Hello,

We equip clinical and research laboratories and need a refrigerated benchtop centrifuge for microplates. We expect to sell about 2,000 a year as a middle-priced instrument: cost matters, but safety comes first.

It must spin four standard plates (127.76 x 85.48 x 14.35 mm) at once, with the sediment lying evenly on the well bottoms. We need at least 3,500 g at the well bottoms of a single plate. A place may also hold a stack up to 50 mm high and 350 g in weight, where the upper plates may see less. Users load opposite places alike, but neighbouring places may differ. Samples must stay at 4 °C at full speed in a 25 °C room.

Bench space is 850 mm wide, 750 mm deep and 400 mm high with the lid shut. A shelf hangs 1,000 mm above the bench, and the open lid must stay up beneath it. The bench carries 150 kg. Power comes from a 120 V, 60 Hz NEMA 5-20 outlet on a shared circuit, so please stay under 1,600 W.

One person runs it. Shutting the lid should take no more than 60 N. The rotor and everything that holds plates must come out without tools, in pieces of 10 kg at most, and go through an autoclave at 121 °C. The rest is wiped with detergent or 70% ethanol. Spills on top must not reach live parts.

We plan to add other rotors later, so the machine must never drive a rotor above that rotor's own limit. It must meet IEC 61010-2-020: no access while anything turns, and nothing leaves the machine if a rotor bursts. After a power cut, users must still be able to get their samples out.

Regards

**Design reasoning**

**1. Speed and forces**

Even sediment means that the plates must swing level with the pull. The wells end about 168 mm from the axis, so 3,500 g needs about 4,320 rpm. I set 4,500 rpm (471 rad/s): 471² x 0.168 / 9.81 = 3,800 g.

A carrier with tray, pad and 350 g of plates weighs about 1.4 kg, centred near 156 mm. It pulls 1.4 x 471² x 0.156 = 48 kN, or 24 kN per trunnion. Four of them store ½ x 5.6 x (471 x 0.156)² = 15 kJ. The armour must face that energy and the cross's own.

**2. Where the cooling goes**

- Under the bowl: the compressor is 192 mm tall and there are 72 mm between floor and bowl. The machine would grow from 363 to about 480 mm, over the 400 limit.
- Behind the bowl: 180 mm more depth gives about 850 mm, over 750.
- Beside the bowl: 745 mm wide, within 850. This is the layout.

If all the motor's 707 W (1.5 Nm x 471) heats the air, thermoelectric cooling at half a watt moved per watt drawn would take about 1,410 W by itself. A 450 W compressor needs a ratio of only 1.6. Its refrigerant runs through eight turns of copper tube soldered round a 304 stainless bowl.

**3. A rotor of four arms**

The plates' long sides lie along the trunnions. Turned the other way, each swung carrier would reach about 21 mm further up and down, which takes that much from the room under the lid. Carriers reach a radius of about 197 mm at speed, and about 212 mm on the way there, in a bowl of 225.

The cross is 17-4PH stainless. The 28 mm journals are flattened on their outer side, which leaves a section modulus of about 1,950 mm³. There 24 kN on a 12 mm lever gives about 150 MPa; the peak at the root is higher, an estimated 303 to 321 MPa. I allow 333, a third of yield, so the 6.35 mm root radius matters. So does the top speed: at 4,700 rpm the peak could reach 321 x (4,700/4,500)² = 350 MPa, which is over. Unequal neighbours bend the arms sideways, so these widen from 13 to 24 mm toward the hub. Carriers are forged 7075-T6 aluminium. A PTFE coat on the journals helps them swing fully out and back.

**4. Holding the rotor without tools**

A central nut could be left loose. Instead, the rotor's sleeve drops over a 29.9 mm head and rests on a cone of 23 degrees to the axis, steep enough not to jam. Two sprung pawls swing out 2.8 mm over the sleeve's top, and spinning presses them further out. A button with 8 mm of travel drives a conical plunger between their inner teeth and folds them in.

The pawls' 4 mm pivot pins also carry the torque: 1.5 Nm / (2 x 9.5 mm) = 79 N each. Six countersunk holes in the hub cap find them. Magnets in the sleeve tell the controller which rotor is fitted, and it must stop the drive above that rotor's limit.

**5. Stopping fragments**

A 6.35 mm rolled steel ring surrounds the bowl, with an inward lip near its top. The lip is open over 50 degrees, so that the bowl can go in with its pipes, and fragments could climb out there. A 12.7 mm square steel bar above the pipes closes this opening to about 2 mm at each end; four M6 screws hold it to the ring. A 4.76 mm steel plate in the lid carries a ring that narrows the gap between them to about 16 mm. Below the bar, the pipes' notches still pierce the guard ring, 30 x 23 mm and 12 x 14 mm, and small fragments could leave there. So could pieces that break through the bowl's 1.2 mm floor: below it the ring has seven openings 52 mm high, two 28 mm wide for cables and five 36 mm wide for air. Doubling the guard ring and the base would add about 45 kg and break the 150 kg limit.

**6. A lid that lifts itself and locks**

The lid weighs about 16 kg. Closed, the 450 N gas spring is compressed to about 540 N and gives 540 x 0.106 = 57 Nm against 45 Nm of weight. Open at 70 degrees it gives 19 Nm against 10, so the lid stays up.

A plain bolt would lock the lid but not squeeze the seal. Two S355 hooks draw down the lid's strikes, driven through a slotted bar by a crank with 8 mm throw. The crank rests at dead centre, so a blow from the hooks cannot turn it. Three switches in series, two for the lid and one for the lock, gate the drive. A cord behind a plug in the side wall turns the crank after a power cut. Pulled early, it would bare a turning rotor, so a steel strap with two M4 screws holds the plug in and comes off only with a tool. The 2.5 mm key for it comes in the box, and the instructions call for a look through the lid's window first.

**7. Keeping liquid out**

A rubber sill and collar form kerbs 3 to 4 mm high at the deck's openings. The sill's lip covers the slot above the main board. The lid seal grips the deck's round opening and presses on the bowl's rim; the motor boot grips the hole in the bowl's floor.

**Making 2,000 a year**

- Base, bulkhead, panels, casing, lid plate, latch plates and plug strap: cut from stock gauges and folded where needed. This needs no press tools beyond a small one for the casing's dimples, but holes must stay clear of bends.
- Covers, lid skin and liner: injection-moulded flame-retardant ABS, 3 mm walls, with draft. Thermoforming would not give the screw bosses.
- Bowl: spun, with generous corners.
- Cross: forged, then machined all over, as its walls have no draft.
- Carriers: forged, with draft and fillets, then machined at their seats.
- Head, sleeve, hub cap, plunger: turned. Pawls: milled, hardened, ground.
- Seals, boot, sill, pads: moulded EPDM.
- Insulation: foamed in place, which bonds the bowl into the guard ring.
- Bought: motor, compressor, condenser, fan, gas spring, gearmotor, switches, display, mains inlet.

**Assembly**

1. Fit feet, compressor, condenser, brake resistor, mounts and motor to the base.
2. Build the chamber on the bench, bolt in the bar above the pipes, foam it, lower it over the motor and bolt it down.
3. Braze the pipes, charge, and lag the suction pipe; fit fan, boot and motor cap.
4. Fit the drive head and gas spring.
5. Add the bulkhead with its latch and board, then the rear panel.
6. Fit the control panel with the wide cover, then the casing with its slit sealed, plug, strap, seal, collar and sill.
7. Balance the rotor whole; fit it with carriers and trays.
8. Pin on the lid while it stands open; test earthing, interlock, speed and cooling.

**Check against the brief**

- Closed size: met, about 749 x 672 x 363 mm over the strap on the side wall; the cord's connector adds 33 mm behind.
- Open height: met, about 895 mm; the lid stays up.
- Mass: met, 116 kg, or 128 if the loaded rotor is added.
- 3,500 g: 3,800 g for a single plate at 4,500 rpm; whether the motor reaches that speed against the air's drag is to be tested. The third plate of a stack sees about 3,150 g.
- Four plates, 50 mm stacks: met for room. At 350 g and 4,500 rpm the cross sees an estimated 321 MPa at most, close under the 333 allowed; that peak, the carriers' stresses and the fatigue life have to be worked out, then strength tested.
- Unlike neighbouring places: an estimated 257 MPa in the arms with all carriers hung, within 333; to be tested. Missed with two opposite carriers left off: 24 kN x 51 mm / 3,456 mm³ = 354 MPa in bending alone. The arms must be widened, or a device must bar such runs.
- Even sediment: to be tested. Friction may leave carriers about 2 degrees short.
- 4 °C at full speed: to be tested.
- Power: rated 1,400 W; to be tested.
- Lid force: estimated 40 N; to be tested.
- Tool-free removal: met; the bare rotor is about 7 kg. Repeated autoclaving: to be tested.
- Wiping with ethanol: to be tested on the ABS.
- Spills: to be tested. The deck's bend relief leaves a 2.5 mm slit under the lid, which sealant fills. The bowl has no drain.
- Rotor limits: provided for by magnets and pickup; the controller's firmware, which must also keep the latch shut until the rotor stands, isn't shown and has to be written and tested.
- IEC 61010-2-020: missed. The 16 mm gap below the lid's ring and the guard ring's notches and foot openings stay open to fragments, and shaking could creep the latch open. A deeper, narrower lid ring must dip into the bowl, inside the seal and past the guard's top; its clearance and the heavier lid's balance have to be worked out. Steel plates, slotted for the pipes, must cover the notches, and steel baffles that pass air and cables must shield the foot openings. All of it is then to be tested, above all containment.
- Power-cut access: provided by the cord; to be tested.
- Cost: not costed.

Two more points stay open: the latch has no brake and relies on dead centre and gear friction. Shaking could creep it open, so the crank needs a sprung catch that the gearmotor and cord can still overcome; its force has to be worked out. The shaft's critical speed, estimated at 7,300 rpm, depends on real bearing and mount stiffness, which must be measured before release.

The model that follows still lacks the deeper lid ring, the notches' covers, the foot's baffles, the crank's catch and the cure for missing carriers; it can't be released without all five.

design.py (build123d, millimetres) builds the pieces and their assembly, and ends with product, the parts list, where each made piece names the folder of its shop programs. Its other words: bodies: what moves as one, the first standing still; joins: how the copies of a body hold; joints: a tree, each at 0 in the pose drawn; stops: copies that meet at the end of a range; loops: pins that close a linkage; followers: pushed along until they touch; springs: their two ends; cables: drawn only; order: each copy with the way it comes from, and how far; show: about six seconds of the product at work; along: threaded on before the wire is fixed; yearly: how many are made in a year; spec: the ratings, loads, sizes and flows of such a product; harnesses: wires and cables with their ends, holds and runs, cut to length. Part 1 of 3:

FILE: design.py
"""Refrigerated benchtop centrifuge, 120 V, with a swinging rotor for microplates.

The spindle stands on the z axis; the front faces +x and the cooling bay lies toward +y.
"""
from math import atan, cos, degrees, radians, sin, tan

from build123d import *


X, Y, Z = Vector(1, 0, 0), Vector(0, 1, 0), Vector(0, 0, 1)
CUT, KEEP = Mode.SUBTRACT, Mode.INTERSECT
CLEAR = {3: 3.4, 4: 4.5, 5: 5.5, 6: 6.6, 8: 9}  # ISO 273 medium
SHEET, PLATE, HEAVY, ARMOUR, SLAB = 1.52, 3.04, 4.76, 6.35, 12.7  # stock gauges
WALL, DRAFT, BOSS_D, PILOT_D = 3, 1, 8.5, 3.9  # mouldings


def polar(r, angle, *z):
    return (r * cos(radians(angle)), r * sin(radians(angle)), *z)


# Housing
HALF, RIGHT, REAR, SEAM, BOTTOM, DECK = 282.5, 462.5, -282, 294, 20, 304
FLOOR, BULKHEAD, BACK = BOTTOM + ARMOUR, SEAM - PLATE, REAR + PLATE
FLAP_X, FLAP_ANGLE, MOUTH_R, KERB = 258, 16, 236, 4
DIMPLE_XS, DIMPLE_Z, DIMPLE_D, DIMPLE_H = (-238, 16, 270), 50, 13, 3
BASE_LEFT, BASE_RIGHT, BASE_RIM = -HALF + SHEET + DIMPLE_H, RIGHT - SHEET - DIMPLE_H, 62
FEET = [(x, y, BOTTOM) for x in (-252, 266) for y in (-255, 435)]
VENT_L, VENT_W = 50, 5
SIDE_VENTS = [(-110 + 14 * i, 120 + 60 * j) for i in range(24) for j in range(2)]
REAR_VENTS = [(294 + 9 * i, 100 + 56 * j) for i in range(17) for j in range(4)]
FLOOR_VENTS = [a + b for a in (0, 120, 240) for b in range(-30, 31, 15)]  # angles of the slots under the motor's ribs
WALL_VENTS = [(206 + 11 * i, 125) for i in range(6)]  # the fan draws the main board's air through these
REAR_SCREWS = [(REAR, y, DIMPLE_Z) for y in (-247, -80, 100, 260, 427)]
FRONT_SCREWS = [(SEAM, y, DIMPLE_Z) for y in (-235, -80, 80, 235)]
DECK_SCREWS = [(-269, y, DECK) for y in (-215, 0, 260)]
BAY_SCREWS = [(x, y, DECK - SHEET) for x in (-150, 200) for y in (305, 435)]
WIDE_SCREWS = [(BULKHEAD, y, 314) for y in (-262, 262)]  # above the deck, under the lid
COVER_TABS = (-215, 215)  # the wide cover's foot hooks over these tabs of the bulkhead
NARROW_SCREWS = [(BULKHEAD, y, z) for y in (305, 440) for z in (72, 314)]
COVER_FOOT, RECESS = 16, 243
WALL_TOP, WALL_EAR, SILL_LIP, SILL_LIP_X = 313, 324, 2.5, 305  # the bulkhead's top edge and the sill's lip over it
COVER_VENTS = [(-175 + 16 * i, COVER_FOOT) for i in range(9)]
SLANT = [(SEAM, 299), (SEAM + 16, 339)]  # where the front covers meet the lid

# Control panel: x across, y up the slope
PANEL = Plane((362, 0, 249), x_dir=Y, z_dir=(cos(radians(32)), 0, sin(radians(32))))
PANEL_W, PANEL_H, FILM, KEY_RISE, PANEL_POST = 482, 76, 0.3, 0.7, 8
KEY_PITCH, KEY_ROWS = 18.3, (10.5, 23, 35.5, 48)
KEYS = ([(-100.5 + KEY_PITCH * i, 13, 14.5, 14.5) for i in range(8)]  # x, y, width, height
        + [(53 + KEY_PITCH * i, y, 14.5, 9) for i in range(3) for y in KEY_ROWS]
        + [(110, KEY_ROWS[0], 18, 9)] + [(-182, y, 36, 9) for y in KEY_ROWS]
        + [(x, y, 15, h) for x in (196, 215) for y, h in ((14, 15), (33, 11))])
START_KEY, KEY_TRAVEL = KEYS[-4], 0.3
LAMPS = [(-76, 24), (-21, 24), (15, 24)]
WINDOW_AT, WINDOW = (-41.5, 45), (155, 28)
DISPLAY_PINS = [(WINDOW_AT[0] - 84, 50 - 2.54 * i) for i in range(5)]
PANEL_POSTS = [(-212, 30), (-150, 30), (-116, 12), (-48, 24.5), (40, 24), (108, 32), (180, 24), (212, 50)]
PANEL_STUDS = [(x, y) for x in (-231, 231) for y in (22, 54)]
PANEL_BOARD = (-221, 5.5, 222, 63)

# Lid
LID_REAR, SKIRT, SHOULDER, CROWN, CROWN_HALF, LIP_X, LIP_Z = -300, 307, 345, 357, 241.5, 330, 320
DOME_R, DOME_H, PORT_D, SIGHT_D = 200, 6, 50, 40
PORT_SEAT = CROWN + DOME_H - 2
LID_PLATE, LINER, LINER_DISH, LID_OPEN = 330, 311, 315, 70
PLATE_TOP, LID_RING_R, LID_RING_H = LID_PLATE + HEAVY, 236, 15.875
LID_SCREWS = [polar(260, 60 * i, LID_PLATE - WALL) for i in range(6)]
HINGE_X, HINGE_Z, HINGE_Y, PIN_D, SIDE_PLAY = -291, 298, 170, 8, 0.3
LEAF_XS, KNUCKLE_ZS, KNUCKLE_Y = (-268, -251), (254, 280), HINGE_Y + SLAB + SIDE_PLAY
STRUT_X, STRUT_Y, STRUT_GLAND, LUG_EYE, LUG_HOLES = -185, -252, 128, 14, (-17, 17)
LUG_Y, STRUT_LOW, STRUT_HIGH = STRUT_Y + SLAB + SIDE_PLAY, FLOOR + LUG_EYE, LID_PLATE - LUG_EYE
STRUT_OPEN = Vector(STRUT_X - HINGE_X, 0, STRUT_HIGH - HINGE_Z).rotate(Axis.Y, -LID_OPEN) + (HINGE_X, 0, HINGE_Z)
STROKE = (STRUT_OPEN - (STRUT_X, 0, STRUT_LOW)).length - (STRUT_HIGH - STRUT_LOW)

# Lid latch
STRIKE_YS, PIVOT_Z, PIVOT_D, REACH, THROW, TAIL, POST, END_PLAY = (-220, 220), 215, 12, 57, 8, 39, 14, 0.5
LATCH_YS = [y - 5 for y in STRIKE_YS]  # each hook pulls straight over its pivot
HOOK_X, BAR_X, BAR_Z = BULKHEAD - POST - HEAVY, BULKHEAD - POST + 0.2, PIVOT_Z - TAIL
STRIKE_X, STRIKE_W, STRIKE_END, STRIKE_HOLES = 274.5, 27, 262, (-7, 7)
CRANK_X, CRANK_Y, CRANK_T, CORD_EYE = 282, 160, 7.94, (-15, 17)
GEAR_HOLES = [(CRANK_Y + a, BAR_Z + b) for a, b in ((12, 44), (12, -44))]
SWITCH_T, SWITCH_HOLES, LEVER_PIN, LEVER_TOP, LEVER_TOUCH = 10.3, [(-11.1, -13.1), (11.1, -2.8)], (-11, -2), 2.5, 21  # V3 case
SWITCHES = [Plane((BULKHEAD - SWITCH_T / 2, y - s * LEVER_TOUCH, z - LEVER_TOP), x_dir=Y * s, z_dir=X * s)
            for y, z, s in ((STRIKE_YS[0], STRIKE_END, -1), (STRIKE_YS[1], STRIKE_END, 1), (CRANK_Y - 34, BAR_Z - 8, 1))]
SWITCH_SCREWS = [place.from_local_coords(p) - X * SWITCH_T / 2 for place in SWITCHES for p in SWITCH_HOLES]
PLUG_AT, STRAP_RISE = (276, RIGHT, 196), 2.2
STRAP_SCREWS = [(PLUG_AT[0], RIGHT, PLUG_AT[2] + a) for a in (-18, 18)]

# Chamber
BOWL_R, BOWL_Z, BOWL_T, BOWL_CORNER, BOWL_HOLE, BOWL_RIM = 225, 100, 1.21, 48, 94, 299.5
GUARD_R, GUARD_TOP, FOAM_Z, FOAM_HOLE, BOWL_EDGE = 256, BOWL_RIM - BOWL_T, 80, 103, 243
GUARD_BORE, GUARD_LIP_Z, GUARD_LIP_GAP = GUARD_R - ARMOUR, 288, 50
GUARD_LUGS, GUARD_BOLT_R, STAY_Z = (45, 135, 215, 315), GUARD_R + 22, 278
CLOSER_ANGLES, CLOSER_Z = (68, 82, 98, 112), GUARD_TOP - 7.5  # screws, clear of the pipes' notches
BOOT_TOP, BOOT_BORE, CAP_R, CAP_TOP, CAP_RELIEF = 146, 33.3, 39, 174, (-35, 35, 105)
CAP_SCREWS = [polar(27, a, CAP_TOP) for a in (-49, 112, 215)]
PROBE_X, PROBE_Y, PROBE_Z, LEAD_AT = 100, -25, 111, (85, 9)
PROBE_PLUG = (80, 44, 74)  # under the bowl's hole

# Drive and rotor lock
MOUNT_R, MOUNT_H, MOTOR_LUG, MOUNT_ANGLES = 78, 30, 8, (60, 180, 300)  # the motor lifts out through the bowl's hole
MOUNTS = [polar(MOUNT_R, a) for a in MOUNT_ANGLES]
THROUGH_BOLTS = [polar(GUARD_BOLT_R, a, BOTTOM) for a in GUARD_LUGS] + [(*p, BOTTOM) for p in MOUNTS]
HEAD_R, CONE_R, HEAD_Z, CONE_TOP, SLOT_Z, SLOT_H, HEAD_TOP = 15, 20.5, 183, 198, 212.5, 10, 227
SHAFT_R, TAPER = 15, [(12, HEAD_Z), (10.5, HEAD_Z + 15)]  # 1 in 5
HEAD_SEAT, PIN_R, PIN_FIT, DRIVE_PIN_Z = 205, 9.5, 3.975, 205
POST_X, POST_Y, PAWL_TURN, PAWL_FACE = 5.5, 7.5, 20, 4.6
SPRING_Y, SPRING_Z, SPRING_SEAT = -10.2, SLOT_Z + SLOT_H / 2, 1.2
HUB_R, HUB_Z, CROSS_H, SLEEVE_R, HUB_TOP = 33, 192, 36, 21, 262
CROSS_TOP, WELL_Z, BUTTON_TRAVEL = HUB_Z + CROSS_H, 240, 8
HUB_CIRCLE, MAGNET_D, MAGNET_T = 26.5, 8, 3
HUB_SCREWS = [polar(HUB_CIRCLE, 45 + 90 * i, CROSS_TOP + 6) for i in range(4)]
MAGNETS = [polar(HUB_CIRCLE, a, HEAD_Z + 1) for a in (0, 180)]  # their pattern tells the motor's pickup which rotor is on

# Rotor
SWING_R, SWING_Z, FORK, FORK_END, ARM = 134, HUB_Z + CROSS_H / 2, 92, 146, 13
HUB_FLAT, ARM_ROOT, ARM_WAIST = 38, 24, 78  # the arms widen toward the hub, as unlike loads on neighbouring places bend them
JOURNAL_D, JOURNAL_ROOT, GROOVE_Y, GROOVE_ROOT, EAR_Y, EAR_TOP = 28, 6.35, 73, 2.286, 86, 32
CARRIER_RIM, CARRIER_PARTING, CARRIER_FLOOR, CARRIER_SOLE, POCKET_DRAFT = 8, 5, -41, -51, 2
SBS, NEST, PAD_T = (85.48, 127.76, 14.35), (86.2, 128.4), 2  # ANSI/SLAS 1 and 2 plate, SBS nest
PLACES = (0, 90, 180, 270)

# Cooling
TUBE_D, COIL_Z, COIL_PITCH, COIL_TURNS = 7.938, 150, 16, 4  # eight turns, brazed from two 6 m lengths
COIL_R, COIL_TOP = BOWL_R + BOWL_T + TUBE_D / 2 + 0.05, COIL_Z + 2 * COIL_PITCH * COIL_TURNS
TAIL_L, TAIL_X, TAIL_Y, TAIL_Z, SUCTION_D, SUCTION_BEND, LAGGING = 40, 70, 340, 235, 9.525, 25, 6
BAY_Y, COMPRESSOR_X, CONDENSER_X, FAN_Z, HOT_Y, HOT_X, DRYER_AT = 366, 130, -196, 160, 405, -175, (-125, 320)
COMPRESSOR_FEET = [(COMPRESSOR_X + a, BAY_Y + b, FLOOR) for a in (-101.5, 101.5) for b in (-61, 61)]
CONDENSER_FEET = [(-150, BAY_Y + b, FLOOR) for b in (-30, 60)]
FAN_HOLES = [(CONDENSER_X, BAY_Y + a, FAN_Z + b) for a in (-62.25, 62.25) for b in (-62.25, 62.25)]

# Electrics
BOARD_SIZE, BOARD_T, BOARD_POST = (370, 135), 1.6, 10
BOARD = Plane((BULKHEAD + BOARD_POST, -270, 110), x_dir=Y, z_dir=X)
BOARD_HOLES = [(6, 6), (72.5, 6), (112, 6), (235, 6), (298, 6), (364, 6), (6, 129), (110, 129), (192, 129), (283, 129), (364, 129), (110, 87), (192, 87), (364, 87)]
BOARD_PORT, BOARD_PORT_D = (LATCH_YS[0] - BOARD.origin.Y, PIVOT_Z - BOARD.origin.Z), 20  # round the left pivot's nut
FUSES = [(20, 38.25), (73.75, 27)]
HEAT_AT, HEAT_BAR = (280, 52), (150, 25.4, 6.35)
INLET_Y, INLET_Z, RESISTOR_AT, CHOKE_AT = -190, 95, (-62, 392, FLOOR), (BULKHEAD, -165, 132)
CHOKE_HOLES = [Y * a + CHOKE_AT for a in (-41, 41)]
INLET_HOLES = [(REAR, INLET_Y + a, INLET_Z + 15) for a in (-26, 26)]
RESISTOR_FOOT, RESISTOR_HOLES = 3.7, [Vector(a, b) + RESISTOR_AT for a in (-28.6, 28.6) for b in (-35, 35)]
GROMMETS = {"mains": (-246, 78), "cooling": (-210, 76), "choke": (-172, 82), "motor": (-10, 76), "brake": (65, 78), "sensors": (112, 76), "switches": (30, 262)}
EARTH_STUDS = [(-235, -130, FLOOR), (160, -45, FLOOR), (225, 255, FLOOR), (-252, -100, FLOOR)]
PANEL_EARTH = (-180, 66.5)
BONDS = {  # place, normal and sheet of the other earth studs
    "Bulkhead": ((SEAM, -60, 285), X, PLATE), "Panel plate": (PANEL.from_local_coords(PANEL_EARTH), -PANEL.z_dir, SHEET),
    "Rear panel": ((BACK, -130, 190), X, PLATE), "Casing": ((-245, -130, DECK - SHEET), -Z, SHEET)}
TABS = {"Panel plate": Y, "Casing": -Y}  # the sheets that come off take their earth wire on a push-on tab
BASE_TIES = {  # place, normal and way of the bundle
    **{f"rim{i}": ((x, BASE_LEFT + ARMOUR, 47), Y, X) for i, x in enumerate((-10, 115, 235), 1)},
    **{f"floor{i}": ((*p, FLOOR), Z, X) for i, p in enumerate(((-135, -237), (200, -10), (150, 62), (208, 98), (-130, 280), (5, 280), (140, 256)), 1)}}
WALL_TIES = {
    **{f"riser{i}": ((SEAM, 116, z), X, Z) for i, z in enumerate((115, 185), 1)},
    **{f"cool{i}": ((BULKHEAD, y, z), -X, Y) for i, (y, z) in enumerate(((-105, 78), (20, 112), (130, 112), (215, 84)), 1)},
    "switch1": ((BULKHEAD, -100, 252), -X, Y), "switch2": ((BULKHEAD, 120, 252), -X, Y), "switch3": ((BULKHEAD, 50, 210), -X, Z)}
TIES = BASE_TIES | WALL_TIES | {"back": ((BACK, -152, 110), X, Z)}


def at(point, way=Z):
    return Location(Plane(point, z_dir=way))


def block(xs, ys, zs, mode=Mode.ADD):
    with Locations((sum(xs) / 2, sum(ys) / 2, sum(zs) / 2)):
        Box(abs(xs[1] - xs[0]), abs(ys[1] - ys[0]), abs(zs[1] - zs[0]), mode=mode)


def rods(d, length, starts, way=Z, mode=Mode.ADD):
    with Locations(*[at(p, way) for p in starts]):
        Cylinder(d / 2, length, align=(Align.CENTER, Align.CENTER, Align.MIN), mode=mode)


def holes(d, depth, starts, way=Z):
    rods(d, depth, starts, way, CUT)


def outline(*corners):
    """A face through corners (x, y) or (x, y, radius)."""
    points, spans = [Vector(c[:2]) for c in corners], []
    for i, (p, c) in enumerate(zip(points, corners)):
        a, b = ((points[k % len(points)] - p).normalized() for k in (i - 1, i + 1))
        r, half = sum(c[2:]), radians(a.get_angle(b)) / 2
        spans.append((p + a * r / tan(half), p + (a + b).normalized() * r * (1 / sin(half) - 1), p + b * r / tan(half)) if r else (p,))
    edges = [Edge.make_three_point_arc(*s) for s in spans if len(s) == 3]
    edges += [Edge.make_line(s[-1], t[0]) for s, t in zip(spans, spans[1:] + spans[:1])]
    face = Face(Wire(edges))
    return face if face.normal_at().Z > 0 else -face


def both_sides(*side):
    """A face from the corners of its +x half."""
    return outline(*side, *[(-c[0], *c[1:]) for c in reversed(side)])


def arched(*corners, r):
    """A face through corners, closed from the last to the first by an arc."""
    with BuildSketch() as sketch:
        with BuildLine():
            Polyline(*corners)
            RadiusArc(corners[-1], corners[0], r)
        make_face()
    return sketch.sketch


def rounded(size, r, centres=((0, 0),)):
    with BuildSketch() as sketch, Locations(*centres):
        if 2 * r < min(size):
            RectangleRounded(*size, r)
        else:
            SlotOverall(max(size), min(size), rotation=90 * (size[1] > size[0]))
    return sketch.sketch


def prism(face, plane, start, end, mode=Mode.ADD, taper=0):
    """Extrudes a face between two levels over a plane. On SIDE the face is in (x, z) and the levels are y."""
    way = -plane.z_dir if plane is SIDE else plane.z_dir
    faces = (Pos(way * start) * (plane * face)).faces()
    way *= 1 if end > start else -1
    extrude([f if f.normal_at().dot(way) > 0 else -f for f in faces], abs(end - start), way, taper=taper, mode=mode)


SIDE, FRONT, PLAN = Plane.XZ, Plane.YZ, Plane.XY


def turned(*corners, mode=Mode.ADD):
    revolve((SIDE * outline(*corners)).faces(), Axis.Z, mode=mode)


def folded(points, t, r=None):
    """The section of a bent sheet, along its middle."""
    with BuildLine() as path:
        FilletPolyline(*points, radius=(r or t) + t / 2)
    with BuildSketch() as sketch:
        trace(path.line.edges(), t)
    return sketch.sketch


def tube(d, wall, *legs, mode=Mode.ADD):
    """Sweeps a tube along legs that follow on from each other; without a wall, a rod."""
    path = Wire([e for leg in legs for e in leg.edges()])
    with BuildSketch(Plane(path @ 0, z_dir=path % 0)) as ring:
        Circle(d / 2)
        if wall:
            Circle(d / 2 - wall, mode=CUT)
    sweep(ring.sketch.faces(), path, mode=mode)


def route(r, *points):
    with BuildLine() as path:
        FilletPolyline(*points, radius=r)
    return path.line


def coil(r, pitch, turns, start):
    """Clockwise half turns that start and end on the +y side."""
    return [Edge.make_helix(pitch, pitch / 2, r, lefthand=True).rotate(Axis.Z, 90 + 180 * i).translate(Z * pitch * i / 2 - Y * r + start)
            for i in range(2 * turns)]


def revolved(*corners):
    with BuildPart() as part:
        turned(*corners)
    return part.part


# Housing

def make_base():
    left, right, rear, front, z = BASE_LEFT + ARMOUR / 2, BASE_RIGHT - ARMOUR / 2, BACK + ARMOUR / 2, BULKHEAD - ARMOUR / 2, BOTTOM + ARMOUR / 2
    bend, corner = 10, 19
    with BuildPart() as base:
        prism(folded([(left, BASE_RIM), (left, z), (right, z), (right, BASE_RIM)], ARMOUR, bend), FRONT, BACK + corner, BULKHEAD - corner)
        prism(folded([(rear, BASE_RIM), (rear, z), (front, z), (front, BASE_RIM)], ARMOUR, bend), SIDE, BASE_LEFT + corner, BASE_RIGHT - corner)
        for y in (left, right):
            block((BULKHEAD - corner, DIMPLE_XS[-1] + 12), (y - ARMOUR / 2, y + ARMOUR / 2), (BOTTOM + corner, BASE_RIM))
        holes(CLEAR[8], ARMOUR, THROUGH_BOLTS)
        holes(6, ARMOUR, FEET)
        holes(6, ARMOUR, COMPRESSOR_FEET + CONDENSER_FEET, -Z)
        holes(4, ARMOUR, EARTH_STUDS, -Z)
        holes(CLEAR[6], ARMOUR, [(STRUT_X + a, LUG_Y, BOTTOM) for a in LUG_HOLES])
        holes(6, RIGHT + HALF, [(x, -HALF, DIMPLE_Z) for x in DIMPLE_XS], Y)
        holes(6, 10, REAR_SCREWS, X)
        holes(6, 10, FRONT_SCREWS, -X)
        holes(5.4, ARMOUR, RESISTOR_HOLES, -Z)
        for angle in FLOOR_VENTS:
            prism(Rot(Z=angle) * rounded((VENT_L, 7), 3.5, [(MOUNT_R, 0)]), PLAN, BOTTOM, FLOOR, CUT)
    return base.part


STRUT_SLOT = (-260, -157), (STRUT_Y - 11, STRUT_Y + 23)
STRIKE_SLOTS = [((FLAP_X - 4, SEAM), (y - 9, y + 9)) for y in STRIKE_YS]
FLAP_RELIEF, FLAP_L = 4, 32.5  # the bend relief of the deck's sloping flap leaves a slit under the lid, which sealant fills


def make_casing():
    left, right, z = -HALF + SHEET / 2, RIGHT - SHEET / 2, DECK - SHEET / 2
    cheek = DECK - FLAP_RELIEF
    with BuildPart() as casing:
        prism(folded([(left, BOTTOM), (left, z), (right, z), (right, BOTTOM)], SHEET), FRONT, REAR, SEAM)
        prism(outline((FLAP_X - FLAP_RELIEF, DECK), (FLAP_X - FLAP_RELIEF, cheek), (SEAM - 20, cheek), (SEAM, cheek - 6), (SEAM, DECK)), SIDE, -HALF, RIGHT, CUT)
        dx, dz = polar(FLAP_L, -FLAP_ANGLE)
        prism(folded([(FLAP_X - 10, z), (FLAP_X, z), (FLAP_X + dx, z + dz)], SHEET), SIDE, -HALF + FLAP_RELIEF, RIGHT - FLAP_RELIEF)
        for y, way in ((-HALF, Y), (RIGHT, -Y)):
            for depth, mode in ((SHEET, Mode.ADD), (0, CUT)):
                with Locations(*[at(way * depth + (x, y, DIMPLE_Z), way) for x in DIMPLE_XS]):
                    Cone(DIMPLE_D / 2 + DIMPLE_H, DIMPLE_D / 2, DIMPLE_H, align=(Align.CENTER, Align.CENTER, Align.MIN), mode=mode)
        holes(CLEAR[6], RIGHT + HALF, [(x, -HALF, DIMPLE_Z) for x in DIMPLE_XS], Y)
        holes(2 * MOUTH_R, SHEET, [(0, 0, DECK)], -Z)
        holes(CLEAR[3], SHEET, DECK_SCREWS, -Z)
        holes(4, SHEET, BONDS["Casing"][:1])
        holes(CLEAR[5], SHEET, BAY_SCREWS)
        holes(10, SHEET, [PLUG_AT], -Y)
        holes(5.4, SHEET, STRAP_SCREWS, -Y)
        for slot in (STRUT_SLOT, *STRIKE_SLOTS):
            block(*slot, (DECK - 15, DECK), CUT)
        prism(rounded((VENT_W, VENT_L), VENT_W / 2, SIDE_VENTS), SIDE, RIGHT - SHEET, RIGHT, CUT)
    return casing.part


def make_slit_seal():  # sealant between the left side and the sloping flap
    x0, x1, depth = FLAP_X - FLAP_RELIEF, BULKHEAD - 2, 6
    low = DECK - (x1 - FLAP_X) * tan(radians(FLAP_ANGLE))
    with BuildPart() as seal:
        prism(outline((x0, DECK), (FLAP_X, DECK), (x1, low), (x1, low - depth), (FLAP_X, DECK - depth), (x0, DECK - depth)),
              SIDE, -HALF + SHEET, -HALF + FLAP_RELIEF)
    return seal.part


def make_release_strap():  # it holds the release plug in, so that only a tool frees the cord
    x, y, z = PLUG_AT[0], RIGHT + SHEET / 2, PLUG_AT[2]
    side = [(y + STRAP_RISE, 9.5), (y, 9.5 + STRAP_RISE), (y, 24)]
    with BuildPart() as strap:
        prism(folded([(a, z - b) for a, b in reversed(side)] + [(a, z + b) for a, b in side], SHEET), FRONT, x - 8, x + 8)
        holes(CLEAR[4], SHEET, STRAP_SCREWS, Y)
    return strap.part


def make_sill():  # it covers the deck's front edge and turns spills back from the strikes' slots and the main board
    with BuildPart() as sill:
        prism(outline((FLAP_X - 9, DECK), (FLAP_X, DECK), (BULKHEAD, DECK - (BULKHEAD - FLAP_X) * tan(radians(FLAP_ANGLE))),
                      (BULKHEAD, DECK + KERB), (FLAP_X - 6, DECK + KERB - 1, 3)), SIDE, -HALF + 5, HALF - 5)
        block((BULKHEAD - SILL_LIP, BULKHEAD), (-RECESS, RECESS), (DECK, WALL_TOP + SILL_LIP))
        prism(rounded((2 * (BULKHEAD - FLAP_X - 1), SLAB + 4), 1, [(BULKHEAD, y) for y in STRIKE_YS]), PLAN, DECK - 15, WALL_EAR, CUT)
        prism(both_sides((RECESS + 2, WALL_TOP), (RECESS + 2, WALL_EAR), (HALF - 5, WALL_EAR), (HALF - 5, WALL_EAR + SILL_LIP),
                         (RECESS - 1.5, WALL_EAR + SILL_LIP, 3), (RECESS - 1.5, WALL_TOP + SILL_LIP, 1)), FRONT, BULKHEAD, SILL_LIP_X)
        add(make_bulkhead(), mode=CUT)
        add(Pos(0.4, 0, -0.4) * (console_form() - behind_covers()), mode=CUT)  # the lip presses on the wide cover's rim
    return sill.part


def make_strut_collar():
    size, centre = [b - a for a, b in STRUT_SLOT], [tuple(sum(span) / 2 for span in STRUT_SLOT)]
    with BuildPart() as collar:
        for grow, mode in ((14, Mode.ADD), (2, CUT)):
            prism(rounded([s + grow for s in size], 2, centre), PLAN, DECK, DECK + KERB - 1, mode)
    return collar.part


def make_rear_panel():
    x, z = REAR + PLATE / 2, DECK - SHEET - PLATE / 2
    with BuildPart() as panel:
        prism(folded([(x, BOTTOM), (x, z), (REAR + 20, z)], PLATE), SIDE, -HALF + 3.2, RIGHT - 3.2)
        holes(CLEAR[6], PLATE, REAR_SCREWS + [(REAR, s * KNUCKLE_Y, z) for s in (-1, 1) for z in KNUCKLE_ZS], X)
        holes(3, 6, DECK_SCREWS, -Z)
        holes(3, PLATE, INLET_HOLES, X)
        holes(4, PLATE, BONDS["Rear panel"][:1], -X)
        prism(rounded((41, 67), 1, [(INLET_Y, INLET_Z + 15)]), FRONT, REAR, BACK, CUT)
        prism(rounded((VENT_W, VENT_L), VENT_W / 2, REAR_VENTS), FRONT, REAR, BACK, CUT)
    return panel.part


def make_bulkhead():
    left, right = -HALF + 2, RIGHT - 2
    with BuildPart() as wall:
        prism(outline((left, BOTTOM), (right, BOTTOM), (right, 290), (right - 3, 293), (right - 3, WALL_EAR, 2), (HALF + 8, WALL_EAR, 2),
                      (HALF + 8, 292, 2), (HALF - 5, 292, 2), (HALF - 5, WALL_EAR, 2), (RECESS, WALL_EAR, 2), (RECESS, WALL_TOP, 2),
                      (-RECESS, WALL_TOP, 2), (-RECESS, WALL_EAR, 2), (left + 3, WALL_EAR, 2), (left + 3, 293), (left, 290)), FRONT, BULKHEAD, SEAM)
        for y in COVER_TABS:
            block((BULKHEAD, SEAM), (y - 3, y + 3), (COVER_FOOT, BOTTOM))
        prism(rounded((VENT_W, VENT_L), VENT_W / 2, WALL_VENTS), FRONT, BULKHEAD, SEAM, CUT)
        holes(CLEAR[6], PLATE, FRONT_SCREWS + [(SEAM, y, PIVOT_Z) for y in LATCH_YS] + [(SEAM, 0, STAY_Z)], -X)
        holes(CLEAR[5], PLATE, WIDE_SCREWS + NARROW_SCREWS, X)
        holes(16, PLATE, [(SEAM, *p) for p in GROMMETS.values()], -X)
        holes(12.2, PLATE, [(SEAM, CRANK_Y, BAR_Z)], -X)
        holes(CLEAR[4], PLATE, [(SEAM, *p) for p in GEAR_HOLES], -X)
        holes(5.4, PLATE, CHOKE_HOLES, X)
        holes(4, PLATE, BONDS["Bulkhead"][:1], -X)
        holes(3, SWITCH_T + PLATE, SWITCH_SCREWS, X)
        holes(4.2, BOARD_POST, [BOARD.from_local_coords(p) for p in BOARD_HOLES], -X)
    return wall.part


NOSE = [(280, COVER_FOOT - 0.3), (320, COVER_FOOT + 0.5), (321, 31), (331, 32), (374.5, 296, 104), (280, 340)]


def slimmer(face, inset):
    with BuildSketch() as sketch:
        add(face)
        if inset:
            offset(amount=-inset, kind=Kind.INTERSECTION)
    return sketch.sketch


def nose_form(y0, y1, inset=0):
    """A front cover as a solid; with an inset, the room in it."""
    lean = 100 * tan(radians(0.6))
    with BuildPart() as form:
        prism(slimmer(outline(*NOSE), inset), SIDE, y0 - 1, y1 + 1)
        y0, y1 = y0 + inset, y1 - inset
        prism(outline((SEAM, y0), (SEAM + 100, y0 + lean), (SEAM + 100, y1 - lean), (SEAM, y1)), PLAN, 0, 400, KEEP)
        fillet([e for e in form.edges() if e.bounding_box().size.Y < 2 and e.center().X > SEAM + 1 and e.center().Z > 40], 4 - inset)
    return form.part


def console_form(inset=0):
    """The wide cover as a solid, with its bowed field and the recess for the controls."""
    (x0, z0), (x1, z1, _) = NOSE[3:5]
    slope = Plane((x0, 0, z0), x_dir=Y, z_dir=(x1 - x0, 0, z1 - z0))
    foot, top, half = PANEL.origin, PANEL.from_local_coords((0, PANEL_H)), RECESS - 1 - inset
    with BuildPart() as recess:
        prism(slimmer(outline((280, top.Z + 0.8), (top.X, top.Z), (foot.X, foot.Z), (390, foot.Z - 12), (390, 360), (280, 360)), -inset), SIDE, -HALF, HALF)
        edge = RECESS + inset
        prism(outline((280, -edge), (390, -edge - 2), (390, edge + 2), (280, edge)), PLAN, 0, 400, KEEP)
    with BuildPart() as form:
        add(nose_form(-HALF, HALF, inset))
        prism(arched((half, inset - 2), (half, 20), (-half, 20), (-half, inset - 2), r=8000), slope, 32 + inset, 224)
        add(recess.part, mode=CUT)
    return form.part


def behind_covers():
    """All that lies behind the rim of the front covers."""
    with BuildPart() as room:
        prism(outline((200, -50), (SEAM, -50), *SLANT, (SLANT[1][0], 420), (200, 420)), SIDE, -400, 600)
    return room.part


def bosses(starts, way, length, within):
    """The room within a moulding, less drafted screw bosses that run into its wall."""
    with BuildPart() as posts:
        with Locations(*[at(p, way) for p in starts]):
            Cone(BOSS_D / 2, BOSS_D / 2 + length * tan(radians(0.6)), length, align=(Align.CENTER, Align.CENTER, Align.MIN))
            Cone(PILOT_D / 2 + 0.1, PILOT_D / 2 + 0.1 - length * tan(radians(0.55)), length, align=(Align.CENTER, Align.CENTER, Align.MIN), mode=CUT)
    with BuildPart() as room:
        add(within)
        add(posts.part, mode=CUT)
    return room.part


def wide_moulding():
    with BuildPart() as cover:
        add(console_form())
        add(bosses([(SEAM, y, z) for _, y, z in WIDE_SCREWS], X, 50, console_form(WALL) + behind_covers()), mode=CUT)
        low, high = (PANEL.from_local_coords((0, v)).Z for v in (2, PANEL_H - 6))
        prism(rounded((451, high - low + 1), 3, [(0, (low + high) / 2 + 0.5)]), FRONT, 318, 363, CUT, DRAFT)
        prism(rounded((8, 14), 1, COVER_VENTS), FRONT, SEAM, SEAM + 19, CUT, DRAFT)
        prism(rounded((24, WALL - 0.2), 0.5, [(y, COVER_FOOT + WALL / 2) for y in COVER_TABS]), FRONT, SEAM, SEAM - 10, taper=DRAFT)
    return cover.part


def make_wide_cover():
    with BuildPart() as cover:
        add(wide_moulding())
        holes(CLEAR[3], WALL, [PANEL.from_local_coords(p) for p in PANEL_STUDS], -PANEL.z_dir)
        holes(8, 2 * WALL, [(SEAM - 0.7, y, COVER_FOOT - 1) for y in COVER_TABS])
    return cover.part


def narrow_form(inset=0):
    return nose_form(HALF + 0.3, RIGHT, inset)


def make_narrow_cover():
    with BuildPart() as cover:
        add(narrow_form())
        add(bosses([(SEAM, y, z) for _, y, z in NARROW_SCREWS], X, 50, narrow_form(WALL) + behind_covers()), mode=CUT)
    return cover.part


def shoulder_form(x0, x1, y0, y1, inset=0):
    """The lid's shoulders or the bay cap as a solid: flat, then curving down to the front."""
    with BuildPart() as form:
        prism(outline((x0 + inset, y0 + inset), (320, y0 + inset), (320, y1 - inset), (x0 + inset, y1 - inset)), PLAN, 290, 350, taper=0.6)
        top = outline((-320, 280), (x1 + 20, 280), (x1 + 20, SHOULDER - 21), (263, SHOULDER, 215), (-320, SHOULDER))
        prism(slimmer(top, inset), SIDE, y0 - 1, y1 + 1, KEEP)
        block((x1 + inset, 330), (y0 - 1, y1 + 1), (280, 360), CUT)
        if not inset:
            fillet([e for e in form.edges() if e.center().Z > 300 and e.center().X < x1 - 0.1], 2.5)
    return form.part


def lid_form(inset=0):
    half, sphere = CROWN_HALF - inset, (DOME_R ** 2 + DOME_H ** 2) / (2 * DOME_H)
    rear, lip = LID_REAR + inset + 1.5, LIP_X - inset
    with BuildPart() as form:
        prism(outline((rear, -half), (lip, -half), (lip + 10, 0, 5000), (lip, half), (rear, half)), PLAN, LIP_Z - 5, 370, taper=DRAFT)
        prism(slimmer(outline((-320, 280), (350, 280), (350, 317), (290, CROWN, 140), (-320, CROWN)), inset), SIDE, -HALF, HALF, KEEP)
        if not inset:
            fillet([e for e in form.edges() if e.center().Z > LIP_Z - 4], 2.5)
        add(shoulder_form(LID_REAR, 301, -HALF, HALF, inset))
        revolve((SIDE * arched((0, CROWN + DOME_H - inset), (0, 350), (DOME_R, 350), (DOME_R, CROWN - inset), r=-sphere)).faces(), Axis.Z)
        turned((0, PORT_SEAT - inset), (PORT_D / 2 + 0.1 + inset, PORT_SEAT - inset), (PORT_D / 2 + 0.4 + inset, 370), (0, 370), mode=CUT)
    return form.part


def under_lid():
    """All that lies under the rim of the lid."""
    with BuildPart() as room:
        prism(outline((-400, 250), (-400, SKIRT), (264, SKIRT, 60), (288, 297), (300, 329), (303, 329), (312, LIP_Z), (420, LIP_Z), (420, 250)), SIDE, -400, 400)
    return room.part


def lid_moulding():
    with BuildPart() as skin:
        add(lid_form())
        add(bosses([(x, y, PLATE_TOP) for x, y, _ in LID_SCREWS], Z, 30, lid_form(WALL)), mode=CUT)
        add(under_lid(), mode=CUT)
    return skin.part


def make_lid_skin():
    with BuildPart() as skin:
        add(lid_moulding())
        holes(SIGHT_D + 0.5, WALL, [(0, 0, PORT_SEAT)], -Z)
    return skin.part


def bay_form(inset=0):
    return shoulder_form(REAR, 303, HALF + 2, RIGHT, inset)


def under_bay_cap():
    with BuildPart() as room:
        prism(outline((-400, 250), (-400, DECK), (FLAP_X + 4, DECK), (SEAM - 2, 295.5), (SEAM + 10.5, 328), (420, 328), (420, 250)), SIDE, 200, 600)
    return room.part


def make_bay_cap():
    with BuildPart() as cap:
        add(bay_form())
        add(bosses([(x, y, DECK) for x, y, _ in BAY_SCREWS], Z, 45, bay_form(WALL)), mode=CUT)
        add(under_bay_cap(), mode=CUT)
    return cap.part


# Control panel

def panel_face():
    return rounded((PANEL_W, PANEL_H - 0.5), 2, [(0, PANEL_H / 2 + 0.25)])


def key_faces(grow):
    return Sketch([outline(*[(x + a * (w / 2 + grow), y + b * (h / 2 + grow), 1 + grow) for a, b in ((1, 1), (-1, 1), (-1, -1), (1, -1))])
                   for x, y, w, h in KEYS])


def make_panel_plate():
    with BuildPart() as plate:
        prism(panel_face(), PLAN, 0, SHEET)
        prism(rounded(WINDOW, 1, [WINDOW_AT]), PLAN, 0, SHEET, CUT)
        prism(key_faces(0.5), PLAN, 0, SHEET, CUT)
        holes(2.5, SHEET, LAMPS)
        holes(4.2, SHEET, PANEL_POSTS)
        holes(3, SHEET, PANEL_STUDS)
        holes(4, SHEET, [PANEL_EARTH])
    return plate.part


def make_key_film():
    with BuildPart() as film:
        prism(panel_face(), PLAN, 0, FILM)
        prism(rounded(WINDOW, 1, [WINDOW_AT]), PLAN, 0, FILM, CUT)
        prism(key_faces(KEY_RISE), PLAN, FILM, FILM + KEY_RISE, taper=45)
        prism(key_faces(KEY_RISE), PLAN, 0, KEY_RISE, CUT, taper=45)
    return film.part


def make_display_pane():  # the key film's clear field is a layer of its own, bonded over the window
    with BuildPart() as pane:
        prism(rounded([s + 6 for s in WINDOW], 2, [WINDOW_AT]), PLAN, 0, FILM)
    return pane.part


def make_panel_board():
    x0, y0, x1, y1 = PANEL_BOARD
    with BuildPart() as board:
        block((x0, x1), (y0, y1), (0, BOARD_T))
        holes(3.2, BOARD_T, PANEL_POSTS)
        holes(1, BOARD_T, DISPLAY_PINS)
    return board.part


def make_display():
    with BuildPart() as display:
        prism(rounded((WINDOW[0] + 12, WINDOW[1] + 5), 1, [(WINDOW_AT[0] - 3, WINDOW_AT[1])]), PLAN, 0, PANEL_POST - 2)
        prism(rounded((WINDOW[0] - 0.6, WINDOW[1] - 0.6), 1, [WINDOW_AT]), PLAN, 0, PANEL_POST)
        rods(0.64, 3, DISPLAY_PINS, -Z)
    return display.part


def make_key_switch():
    with BuildPart() as switch:
        block((-3, 3), (-3, 3), (0, 3.6))
        holes(3.6, 3, [(0, 0, 1.5 - KEY_TRAVEL)])
    return switch.part


# Lid

STRIKE_SCREWS = [(STRIKE_X + a, y, PLATE_TOP) for y in STRIKE_YS for a in STRIKE_HOLES]
PLATE_SCREWS = ([(x, s * HINGE_Y, PLATE_TOP) for s in (-1, 1) for x in LEAF_XS]
                + [(STRUT_X + a, LUG_Y, PLATE_TOP) for a in LUG_HOLES])


def make_lid_plate():
    side = [(-294, 274, 5), (245, 274, 5), (289, 225, 5)]
    with BuildPart() as plate:
        prism(outline(*side, *[(x, -y, r) for x, y, r in reversed(side)]), PLAN, LID_PLATE, PLATE_TOP)
        holes(CLEAR[5], 10, LID_SCREWS)
        holes(CLEAR[6], HEAVY, PLATE_SCREWS + STRIKE_SCREWS, -Z)
        holes(SIGHT_D + 1, HEAVY, [(0, 0, LID_PLATE)])
    return plate.part


def make_lid_ring():
    return ring(2 * LID_RING_R - ARMOUR, 2 * LID_RING_R + ARMOUR, LID_RING_H)


LINER_FACE = [(SIGHT_D / 2 - 0.5, LINER_DISH), (190, LINER_DISH, 30), (214, LINER, 30), (246, LINER, 6), (250, LID_PLATE - WALL, 3), (270, LID_PLATE - WALL)]


def make_lid_liner():
    with BuildPart() as liner:
        turned(*LINER_FACE, (270, LID_PLATE), (247.7, LID_PLATE, 6), (243.7, LINER + WALL, 3), (214.3, LINER + WALL, 27),
               (190.3, LINER_DISH + WALL, 33), (SIGHT_D / 2 - 0.4, LINER_DISH + WALL))
        holes(CLEAR[5], WALL, LID_SCREWS)
    return liner.part


def make_lid_foam():
    return revolved((SIGHT_D / 2 + 1, LINER_DISH + WALL), (230, LINER_DISH + WALL), (230, LID_PLATE), (SIGHT_D / 2 + 1, LID_PLATE))


def make_port():
    r, top = SIGHT_D / 2, CROWN + DOME_H
    return revolved((0, top), (PORT_D / 2 - 0.1, top), (PORT_D / 2, PORT_SEAT), (r, PORT_SEAT), (r - 0.6, LINER_DISH),
                    (r - 2, LINER_DISH), (r - 2.6, PORT_SEAT, 1), (0, PORT_SEAT))


def make_hinge_knuckle():
    with BuildPart() as knuckle:
        prism(outline((REAR, 244), (REAR, HINGE_Z + 8, 8), (HINGE_X - 8, HINGE_Z + 8, 8), (HINGE_X - 8, 244, 3)), SIDE, -SLAB / 2, SLAB / 2)
        holes(PIN_D, SLAB, [(HINGE_X, -SLAB / 2, HINGE_Z)], Y)
        holes(6, 20, [(REAR, 0, z) for z in KNUCKLE_ZS], -X)
    return knuckle.part


def make_hinge_leaf():
    x, z = HINGE_X, HINGE_Z
    with BuildPart() as leaf:
        prism(outline((x + 8, z - 8, 7.9), (x + 8, z + 9, 2), (x + 17, LID_PLATE - 10, 2), (-242, LID_PLATE - 10, 2), (-242, LID_PLATE),
                      (x - 4, LID_PLATE), (x - 4, z + 8, 2), (x - 8, z + 4, 2), (x - 8, z - 8, 7.9)), SIDE, -SLAB / 2, SLAB / 2)
        holes(PIN_D, SLAB, [(x, -SLAB / 2, z)], Y)
        holes(6, 10, [(x, 0, LID_PLATE) for x in LEAF_XS], -Z)
    return leaf.part


def make_strut_lug():
    with BuildPart() as lug:
        prism(both_sides((26, 0), (26, 9, 2), (8, 9, 2), (8, LUG_EYE + 8, 7.9)), SIDE, -SLAB / 2, SLAB / 2)
        holes(PIN_D, SLAB, [(0, -SLAB / 2, LUG_EYE)], Y)
        holes(6, 9, [(a, 0, 0) for a in LUG_HOLES])
    return lug.part


def strut_eye(z):
    rods(15, SLAB, [(0, -SLAB / 2, z)], Y)
    holes(PIN_D + 0.1, SLAB, [(0, -SLAB / 2, z)], Y)


def make_gas_rod():
    with BuildPart() as rod:
        rods(8, STRUT_GLAND + STROKE - STRUT_LOW, [(0, 0, STRUT_LOW)])
        rods(15, 8, [(0, 0, STRUT_GLAND + STROKE)])
        strut_eye(STRUT_LOW)
    return rod.part


def make_gas_cylinder():
    with BuildPart() as cylinder:
        turned((4.03, STRUT_GLAND - 15), (9, STRUT_GLAND - 15), (9, STRUT_HIGH - 18, 2), (4, STRUT_HIGH - 18), (4, STRUT_HIGH), (0, STRUT_HIGH),
               (0, STRUT_HIGH - 28), (7.53, STRUT_HIGH - 28), (7.53, STRUT_GLAND), (4.03, STRUT_GLAND))
        strut_eye(STRUT_HIGH)
    return cylinder.part


# Lid latch

def make_strike():
    with BuildPart() as strike:
        prism(both_sides((STRIKE_W / 2, STRIKE_END, 1), (STRIKE_W / 2, LID_PLATE)), SIDE, -SLAB / 2, SLAB / 2)
        prism(rounded((11, 22), 2, [(0, PIVOT_Z + REACH + 11)]), SIDE, -SLAB, SLAB, CUT)
        for d, depth in ((6, 14), (5, 18)):
            holes(d, depth, [(a, 0, LID_PLATE) for a in STRIKE_HOLES], -Z)
    return strike.part


def make_hook():
    with BuildPart() as hook:
        prism(outline((14, REACH + 5, 1), (10, REACH + 16, 4), (-24, REACH + 16, 10), (-34, 50, 20), (-16, 0, 20), (-THROW - 9, -TAIL - 9, 7),
                      (-THROW + 8, -TAIL - 9, 7), (17, 4, 15), (-6, 30, 10), (-6, REACH, 3), (4, REACH, 5)), PLAN, 0, HEAVY)
        holes(PIVOT_D, HEAVY, [(0, 0)])
        holes(6, HEAVY, [(-THROW, -TAIL)])
    return hook.part


BUSH = [(CLEAR[6] / 2, 0), (15, 0), (15, POST), (PIVOT_D / 2 - 0.03, POST), (PIVOT_D / 2 - 0.03, POST + HEAVY + END_PLAY),
        (CLEAR[6] / 2, POST + HEAVY + END_PLAY)]


def make_pivot_bush():
    return revolved(*BUSH)


def make_latch_bar():
    (left, right), y = LATCH_YS, CRANK_Y
    with BuildPart() as bar:
        prism(outline((left - 9, -8, 6), (right + 9, -8, 6), (right + 9, 8, 6), (y + 16, 8, 3), (y + 9, 19, 3), (y - 9, 19, 3),
                      (y - 16, 8, 3), (left - 9, 8, 6)), PLAN, 0, PLATE)
        holes(6, PLATE, [(left, 0), (right, 0)])
        prism(rounded((5.4, 15.4), 2.7, [(y, 5.18)]), PLAN, 0, PLATE, CUT)  # the slot's foot stops the crank at both dead centres
    return bar.part


def make_crank():
    with BuildPart() as crank:
        prism(outline((8, -8, 5), (8, 8, 5), (-15, 25, 6), (-39, 2, 5), (-39, -8, 2)), PLAN, 0, CRANK_T)
        holes(6, CRANK_T, [(0, 0)])
        holes(5, CRANK_T, [(-THROW, 0)])
        holes(2.5, CRANK_T, [CORD_EYE])
        holes(4, 8, [(8, 0, CRANK_T / 2)], -X)
    return crank.part


def make_gearmotor():
    with BuildPart() as motor:
        prism(rounded((42, 100), 5), PLAN, 0, 16)
        rods(28, 26, [(0, 22, 16)])
        rods(12, PLATE, [(0, 0, 0)], -Z)
        holes(6.05, 14, [(0, 0, -PLATE)])
        holes(4, 10, [(y - CRANK_Y, z - BAR_Z) for y, z in GEAR_HOLES])
    return motor.part


def make_gear_shaft():
    with BuildPart() as shaft:
        rods(5.98, 22.5, [(0, 0, CRANK_X - SEAM + 0.4)])
        block((2.5, 4), (-3, 3), (CRANK_X - SEAM, -PLATE - 1), CUT)
    return shaft.part


def make_switch():
    with BuildPart() as switch:
        block((-13.9, 13.9), (-15.9, 0), (-SWITCH_T / 2, SWITCH_T / 2))
        holes(3.1, SWITCH_T, [(*p, -SWITCH_T / 2) for p in SWITCH_HOLES])
        block((-13, -9), (-4, 0), (-2.25, 2.25), CUT)
        holes(1.6, 8, [(*LEVER_PIN, -4)])
    return switch.part


def make_switch_lever():  # bent by the fitter to trip 2 above its lowest place
    x, y = LEVER_PIN
    with BuildPart() as lever:
        prism(folded([(x, y), (x, LEVER_TOP - 0.2), (LEVER_TOUCH + 4, LEVER_TOP - 0.2)], 0.4), PLAN, -2.15, 2.15)
        rods(1.5, 7.8, [(x, y, -3.9)])
    return lever.part


# Chamber

GUARD_WINDOWS = [GROMMETS["motor"][0], GROMMETS["sensors"][0]]


def guard_notches():
    """Angle, width and heights of the notches for pipes, cables and the air that the fan draws past the motor."""
    slant = lambda a: degrees(atan(a / (GUARD_R ** 2 - a ** 2) ** 0.5))
    return ([(90 - slant(x), width, (COIL_TOP - width / 2, GUARD_TOP)) for x, width in ((TAIL_X, 30), (-TAIL_X, 12))]
            + [(slant(y), 28, (FLOOR, FOAM_Z - 2)) for y in GUARD_WINDOWS] + [(a, 36, (FLOOR, FOAM_Z - 2)) for a in range(66, 115, 12)])


def make_guard_ring():
    with BuildPart() as ring:
        turned((GUARD_BORE, FLOOR), (GUARD_R, FLOOR), (GUARD_R, GUARD_TOP), (GUARD_BORE, GUARD_TOP))
        for angle, width, zs in guard_notches():
            with Locations(Rot(Z=angle)):
                block((GUARD_R - 10, GUARD_R + 1), (-width / 2, width / 2), zs, CUT)
        holes(6, 8, [(GUARD_R, 0, STAY_Z)], -X)
        for a in CLOSER_ANGLES:
            holes(CLEAR[6], 8, [polar(GUARD_R, a, CLOSER_Z)], polar(-1, a, 0))
    return ring.part


def make_guard_lug():
    with BuildPart() as lug:
        prism(outline((GUARD_R - 5, -18), (GUARD_BOLT_R + 13, -18, 8), (GUARD_BOLT_R + 13, 18, 8), (GUARD_R - 5, 18)), PLAN, 0, ARMOUR)
        holes(2 * GUARD_R + 0.2, ARMOUR, [(0, 0)])
        holes(CLEAR[8], ARMOUR, [(GUARD_BOLT_R, 0)])
    return lug.part


GUARD_LIP_R = GUARD_BORE - SLAB / 2 - 0.05


def make_guard_lip():  # it keeps fragments from climbing out of the ring; where the pipes pass, the closer takes its place
    with BuildPart() as lip:
        with BuildSketch(SIDE.rotated((0, 0, 90 + GUARD_LIP_GAP / 2))), Locations((GUARD_LIP_R, GUARD_LIP_Z)):
            Rectangle(SLAB, ARMOUR)
        revolve(revolution_arc=360 - GUARD_LIP_GAP)
    return lip.part


def closer_bar(grow=0):
    """The bar that closes the lip above the pipes, without its holes; grown, the room for it in the foam."""
    half, low, high = SLAB / 2 + grow, GUARD_TOP - SLAB - grow, GUARD_TOP + grow
    with BuildPart() as bar:
        turned(*[(GUARD_LIP_R + r, z) for r, z in ((-half, low), (half, low), (half, high), (-half, high))])
        prism(outline((0, 0), *[polar(2 * GUARD_R, 90 + s * (GUARD_LIP_GAP / 2 - 0.5 + grow)) for s in (-1, 1)]), PLAN, low - 1, high + 1, KEEP)
    return bar.part


def make_guard_closer():
    with BuildPart() as closer:
        add(closer_bar())
        for a in CLOSER_ANGLES:
            holes(6, GUARD_R - 239, [polar(GUARD_R, a, CLOSER_Z)], polar(-1, a, 0))
    return closer.part


BOWL_FACE = [(BOWL_HOLE, BOWL_Z), (BOWL_R, BOWL_Z, BOWL_CORNER), (BOWL_R, BOWL_RIM, 5 + BOWL_T), (BOWL_EDGE, BOWL_RIM), (BOWL_EDGE, GUARD_TOP)]
BOWL_BACK = [(BOWL_R + BOWL_T, GUARD_TOP, 5), (BOWL_R + BOWL_T, BOWL_Z - BOWL_T, BOWL_CORNER + BOWL_T), (BOWL_HOLE, BOWL_Z - BOWL_T)]


def make_bowl():
    return revolved(*BOWL_FACE, *BOWL_BACK)


COIL_TAIL = [(-TAIL_L, COIL_R, COIL_Z), (0, COIL_R, COIL_Z)]


def make_evaporator():  # the lower half of the coil; the upper is the same, turned over
    with BuildPart() as evaporator:
        tube(TUBE_D, 0.8, Edge.make_line(*COIL_TAIL), *coil(COIL_R, COIL_PITCH, COIL_TURNS, COIL_TAIL[-1]))
    return evaporator.part


FOAM_UNDERSIDE = [(FOAM_HOLE, BOWL_Z - BOWL_T), (FOAM_HOLE + 1, FOAM_Z)]

def make_insulation():  # foamed in place, it seals the cold parts from the air and bonds the bowl into the guard ring
    tape, (neck, corner, _) = TUBE_D / 2 + 1.2, BOWL_BACK
    with BuildPart() as foam:
        turned(*FOAM_UNDERSIDE, (GUARD_BORE, FOAM_Z), (GUARD_BORE, GUARD_TOP), neck, corner)
        holes(2 * (COIL_R + tape), COIL_TOP - COIL_Z + 2 * tape, [(0, 0, COIL_Z - tape)])  # the coil is taped over with foil first
        block((-TAIL_L - 4, TAIL_L + 4), (COIL_R - 10, COIL_R + tape + 0.5), (COIL_Z - tape, COIL_TOP + tape), CUT)
        add(offset(make_guard_lip(), 0.1, kind=Kind.INTERSECTION, mode=Mode.PRIVATE), mode=CUT)
        add(closer_bar(0.1), mode=CUT)
        tube(SUCTION_D + 0.1, 0, route(SUCTION_BEND, *SUCTION[:3]), mode=CUT)
        tube(2.1, 0, route(8, *CAPILLARY_OUT[-4:]), mode=CUT)
    return foam.part


SEAL_LIP = [(MOUTH_R - 11, LINER + 2.5), (MOUTH_R - 11.7, LINER + 2), (MOUTH_R - 5, DECK + 1)]  # a thin lip that the lid bends down
SEAL_FOOT, BOOT_FOOT = BOWL_RIM - 0.8, BOWL_Z - 0.5  # as moulded, before the bowl squeezes them


def make_lid_seal():  # its ridge bears a lid that is leant on
    r, under = MOUTH_R, DECK - SHEET
    return revolved((r - 5, SEAL_FOOT), (r + 6, SEAL_FOOT), (r + 6, under), (r - 1.2, under), (r - 1.2, DECK), (r + 9, DECK), (r + 5, LINER - 1, 1.5),
                    (r + 1, LINER - 1, 1.5), (r - 1, DECK + 2), (r - 3.6, DECK + 2), *SEAL_LIP)


BOOT_INSIDE = [(BOWL_HOLE - 4, BOWL_Z + 1), (76, BOWL_Z + 1), (70, 111), (64, 112, 1), (62, 133, 5), (47, 136), (47, BOOT_TOP - 3), (BOOT_BORE, BOOT_TOP - 3)]


def make_motor_boot():
    under = BOWL_Z - BOWL_T
    with BuildPart() as boot:
        turned(*BOOT_INSIDE, (BOOT_BORE, BOOT_TOP), (51, BOOT_TOP, 3), (51, 138.5, 1), (65, 136, 8), (67, 115, 1), (72, 114, 2), (79, 105, 1),
               (102, 104, 2.5), (102, BOOT_FOOT), (BOWL_HOLE + 0.5, BOOT_FOOT), (BOWL_HOLE + 0.5, under), (BOWL_HOLE + 3, under),
               (BOWL_HOLE + 1, under - 3), (BOWL_HOLE - 4, under - 3))
        holes(2, 10, [(*LEAD_AT, BOWL_Z)])  # tight on the probe's lead
    return boot.part


def make_motor_cap():
    with BuildSketch() as relief:
        add(outline((0, 0), *[polar(2 * CAP_R, a) for a in CAP_RELIEF]))
        Circle(CAP_R - 0.6, mode=CUT)
    with BuildPart() as cap:
        turned((CAP_R + 0.5, BOOT_TOP), (CAP_R, CAP_TOP, 1), (SHAFT_R + 1, CAP_TOP), (SHAFT_R + 1.1, CAP_TOP - WALL),
               (CAP_R - WALL, CAP_TOP - WALL), (CAP_R - WALL + 0.5, BOOT_TOP))
        prism(relief.sketch, PLAN, BOOT_TOP + WALL, CAP_TOP, CUT, -DRAFT)
        holes(CLEAR[5], WALL, CAP_SCREWS, -Z)
    return cap.part


def make_probe_holder():
    with BuildPart() as holder:
        prism(outline((-8, 104.3 - PROBE_Z), (5, 103.7 - PROBE_Z, 2), (5, 6, 5), (-7, 6, 5)), PLAN, -5.5, 5.5)
        holes(2.7, 11, [(0, 0, -5.5)])
    return holder.part


# Drive

def make_motor():
    lug = FLOOR + MOUNT_H
    with BuildPart() as motor:
        turned((0, 34), (58, 34, 3), (58, 124, 6), (CAP_R, 129), (CAP_R, BOOT_TOP - 2.6), (35, BOOT_TOP - 2.6), (35, CAP_TOP - WALL),
               (SHAFT_R + 0.05, CAP_TOP - WALL), (SHAFT_R + 0.05, 50), (0, 50))
        for angle in MOUNT_ANGLES:
            prism(Rot(Z=angle) * rounded((56, 24), 12, [(MOUNT_R - 16, 0)]), PLAN, lug, lug + MOTOR_LUG)
        with Locations(*[Rot(Z=a + b) for a in (120, 240) for b in range(-40, 41, 8)]):
            block((56, 76), (-1.5, 1.5), (38, 93))
        block((45, 64), (-28, 28), (36, 76))
        holes(CLEAR[8], MOTOR_LUG, [(*p, lug) for p in MOUNTS])
        holes(5, 15, CAP_SCREWS, -Z)
        holes(3, 10, SENSOR_HOLES, -X)
    return motor.part


SENSOR_HOLES = [(64, y, 68) for y in (-2, 22)]
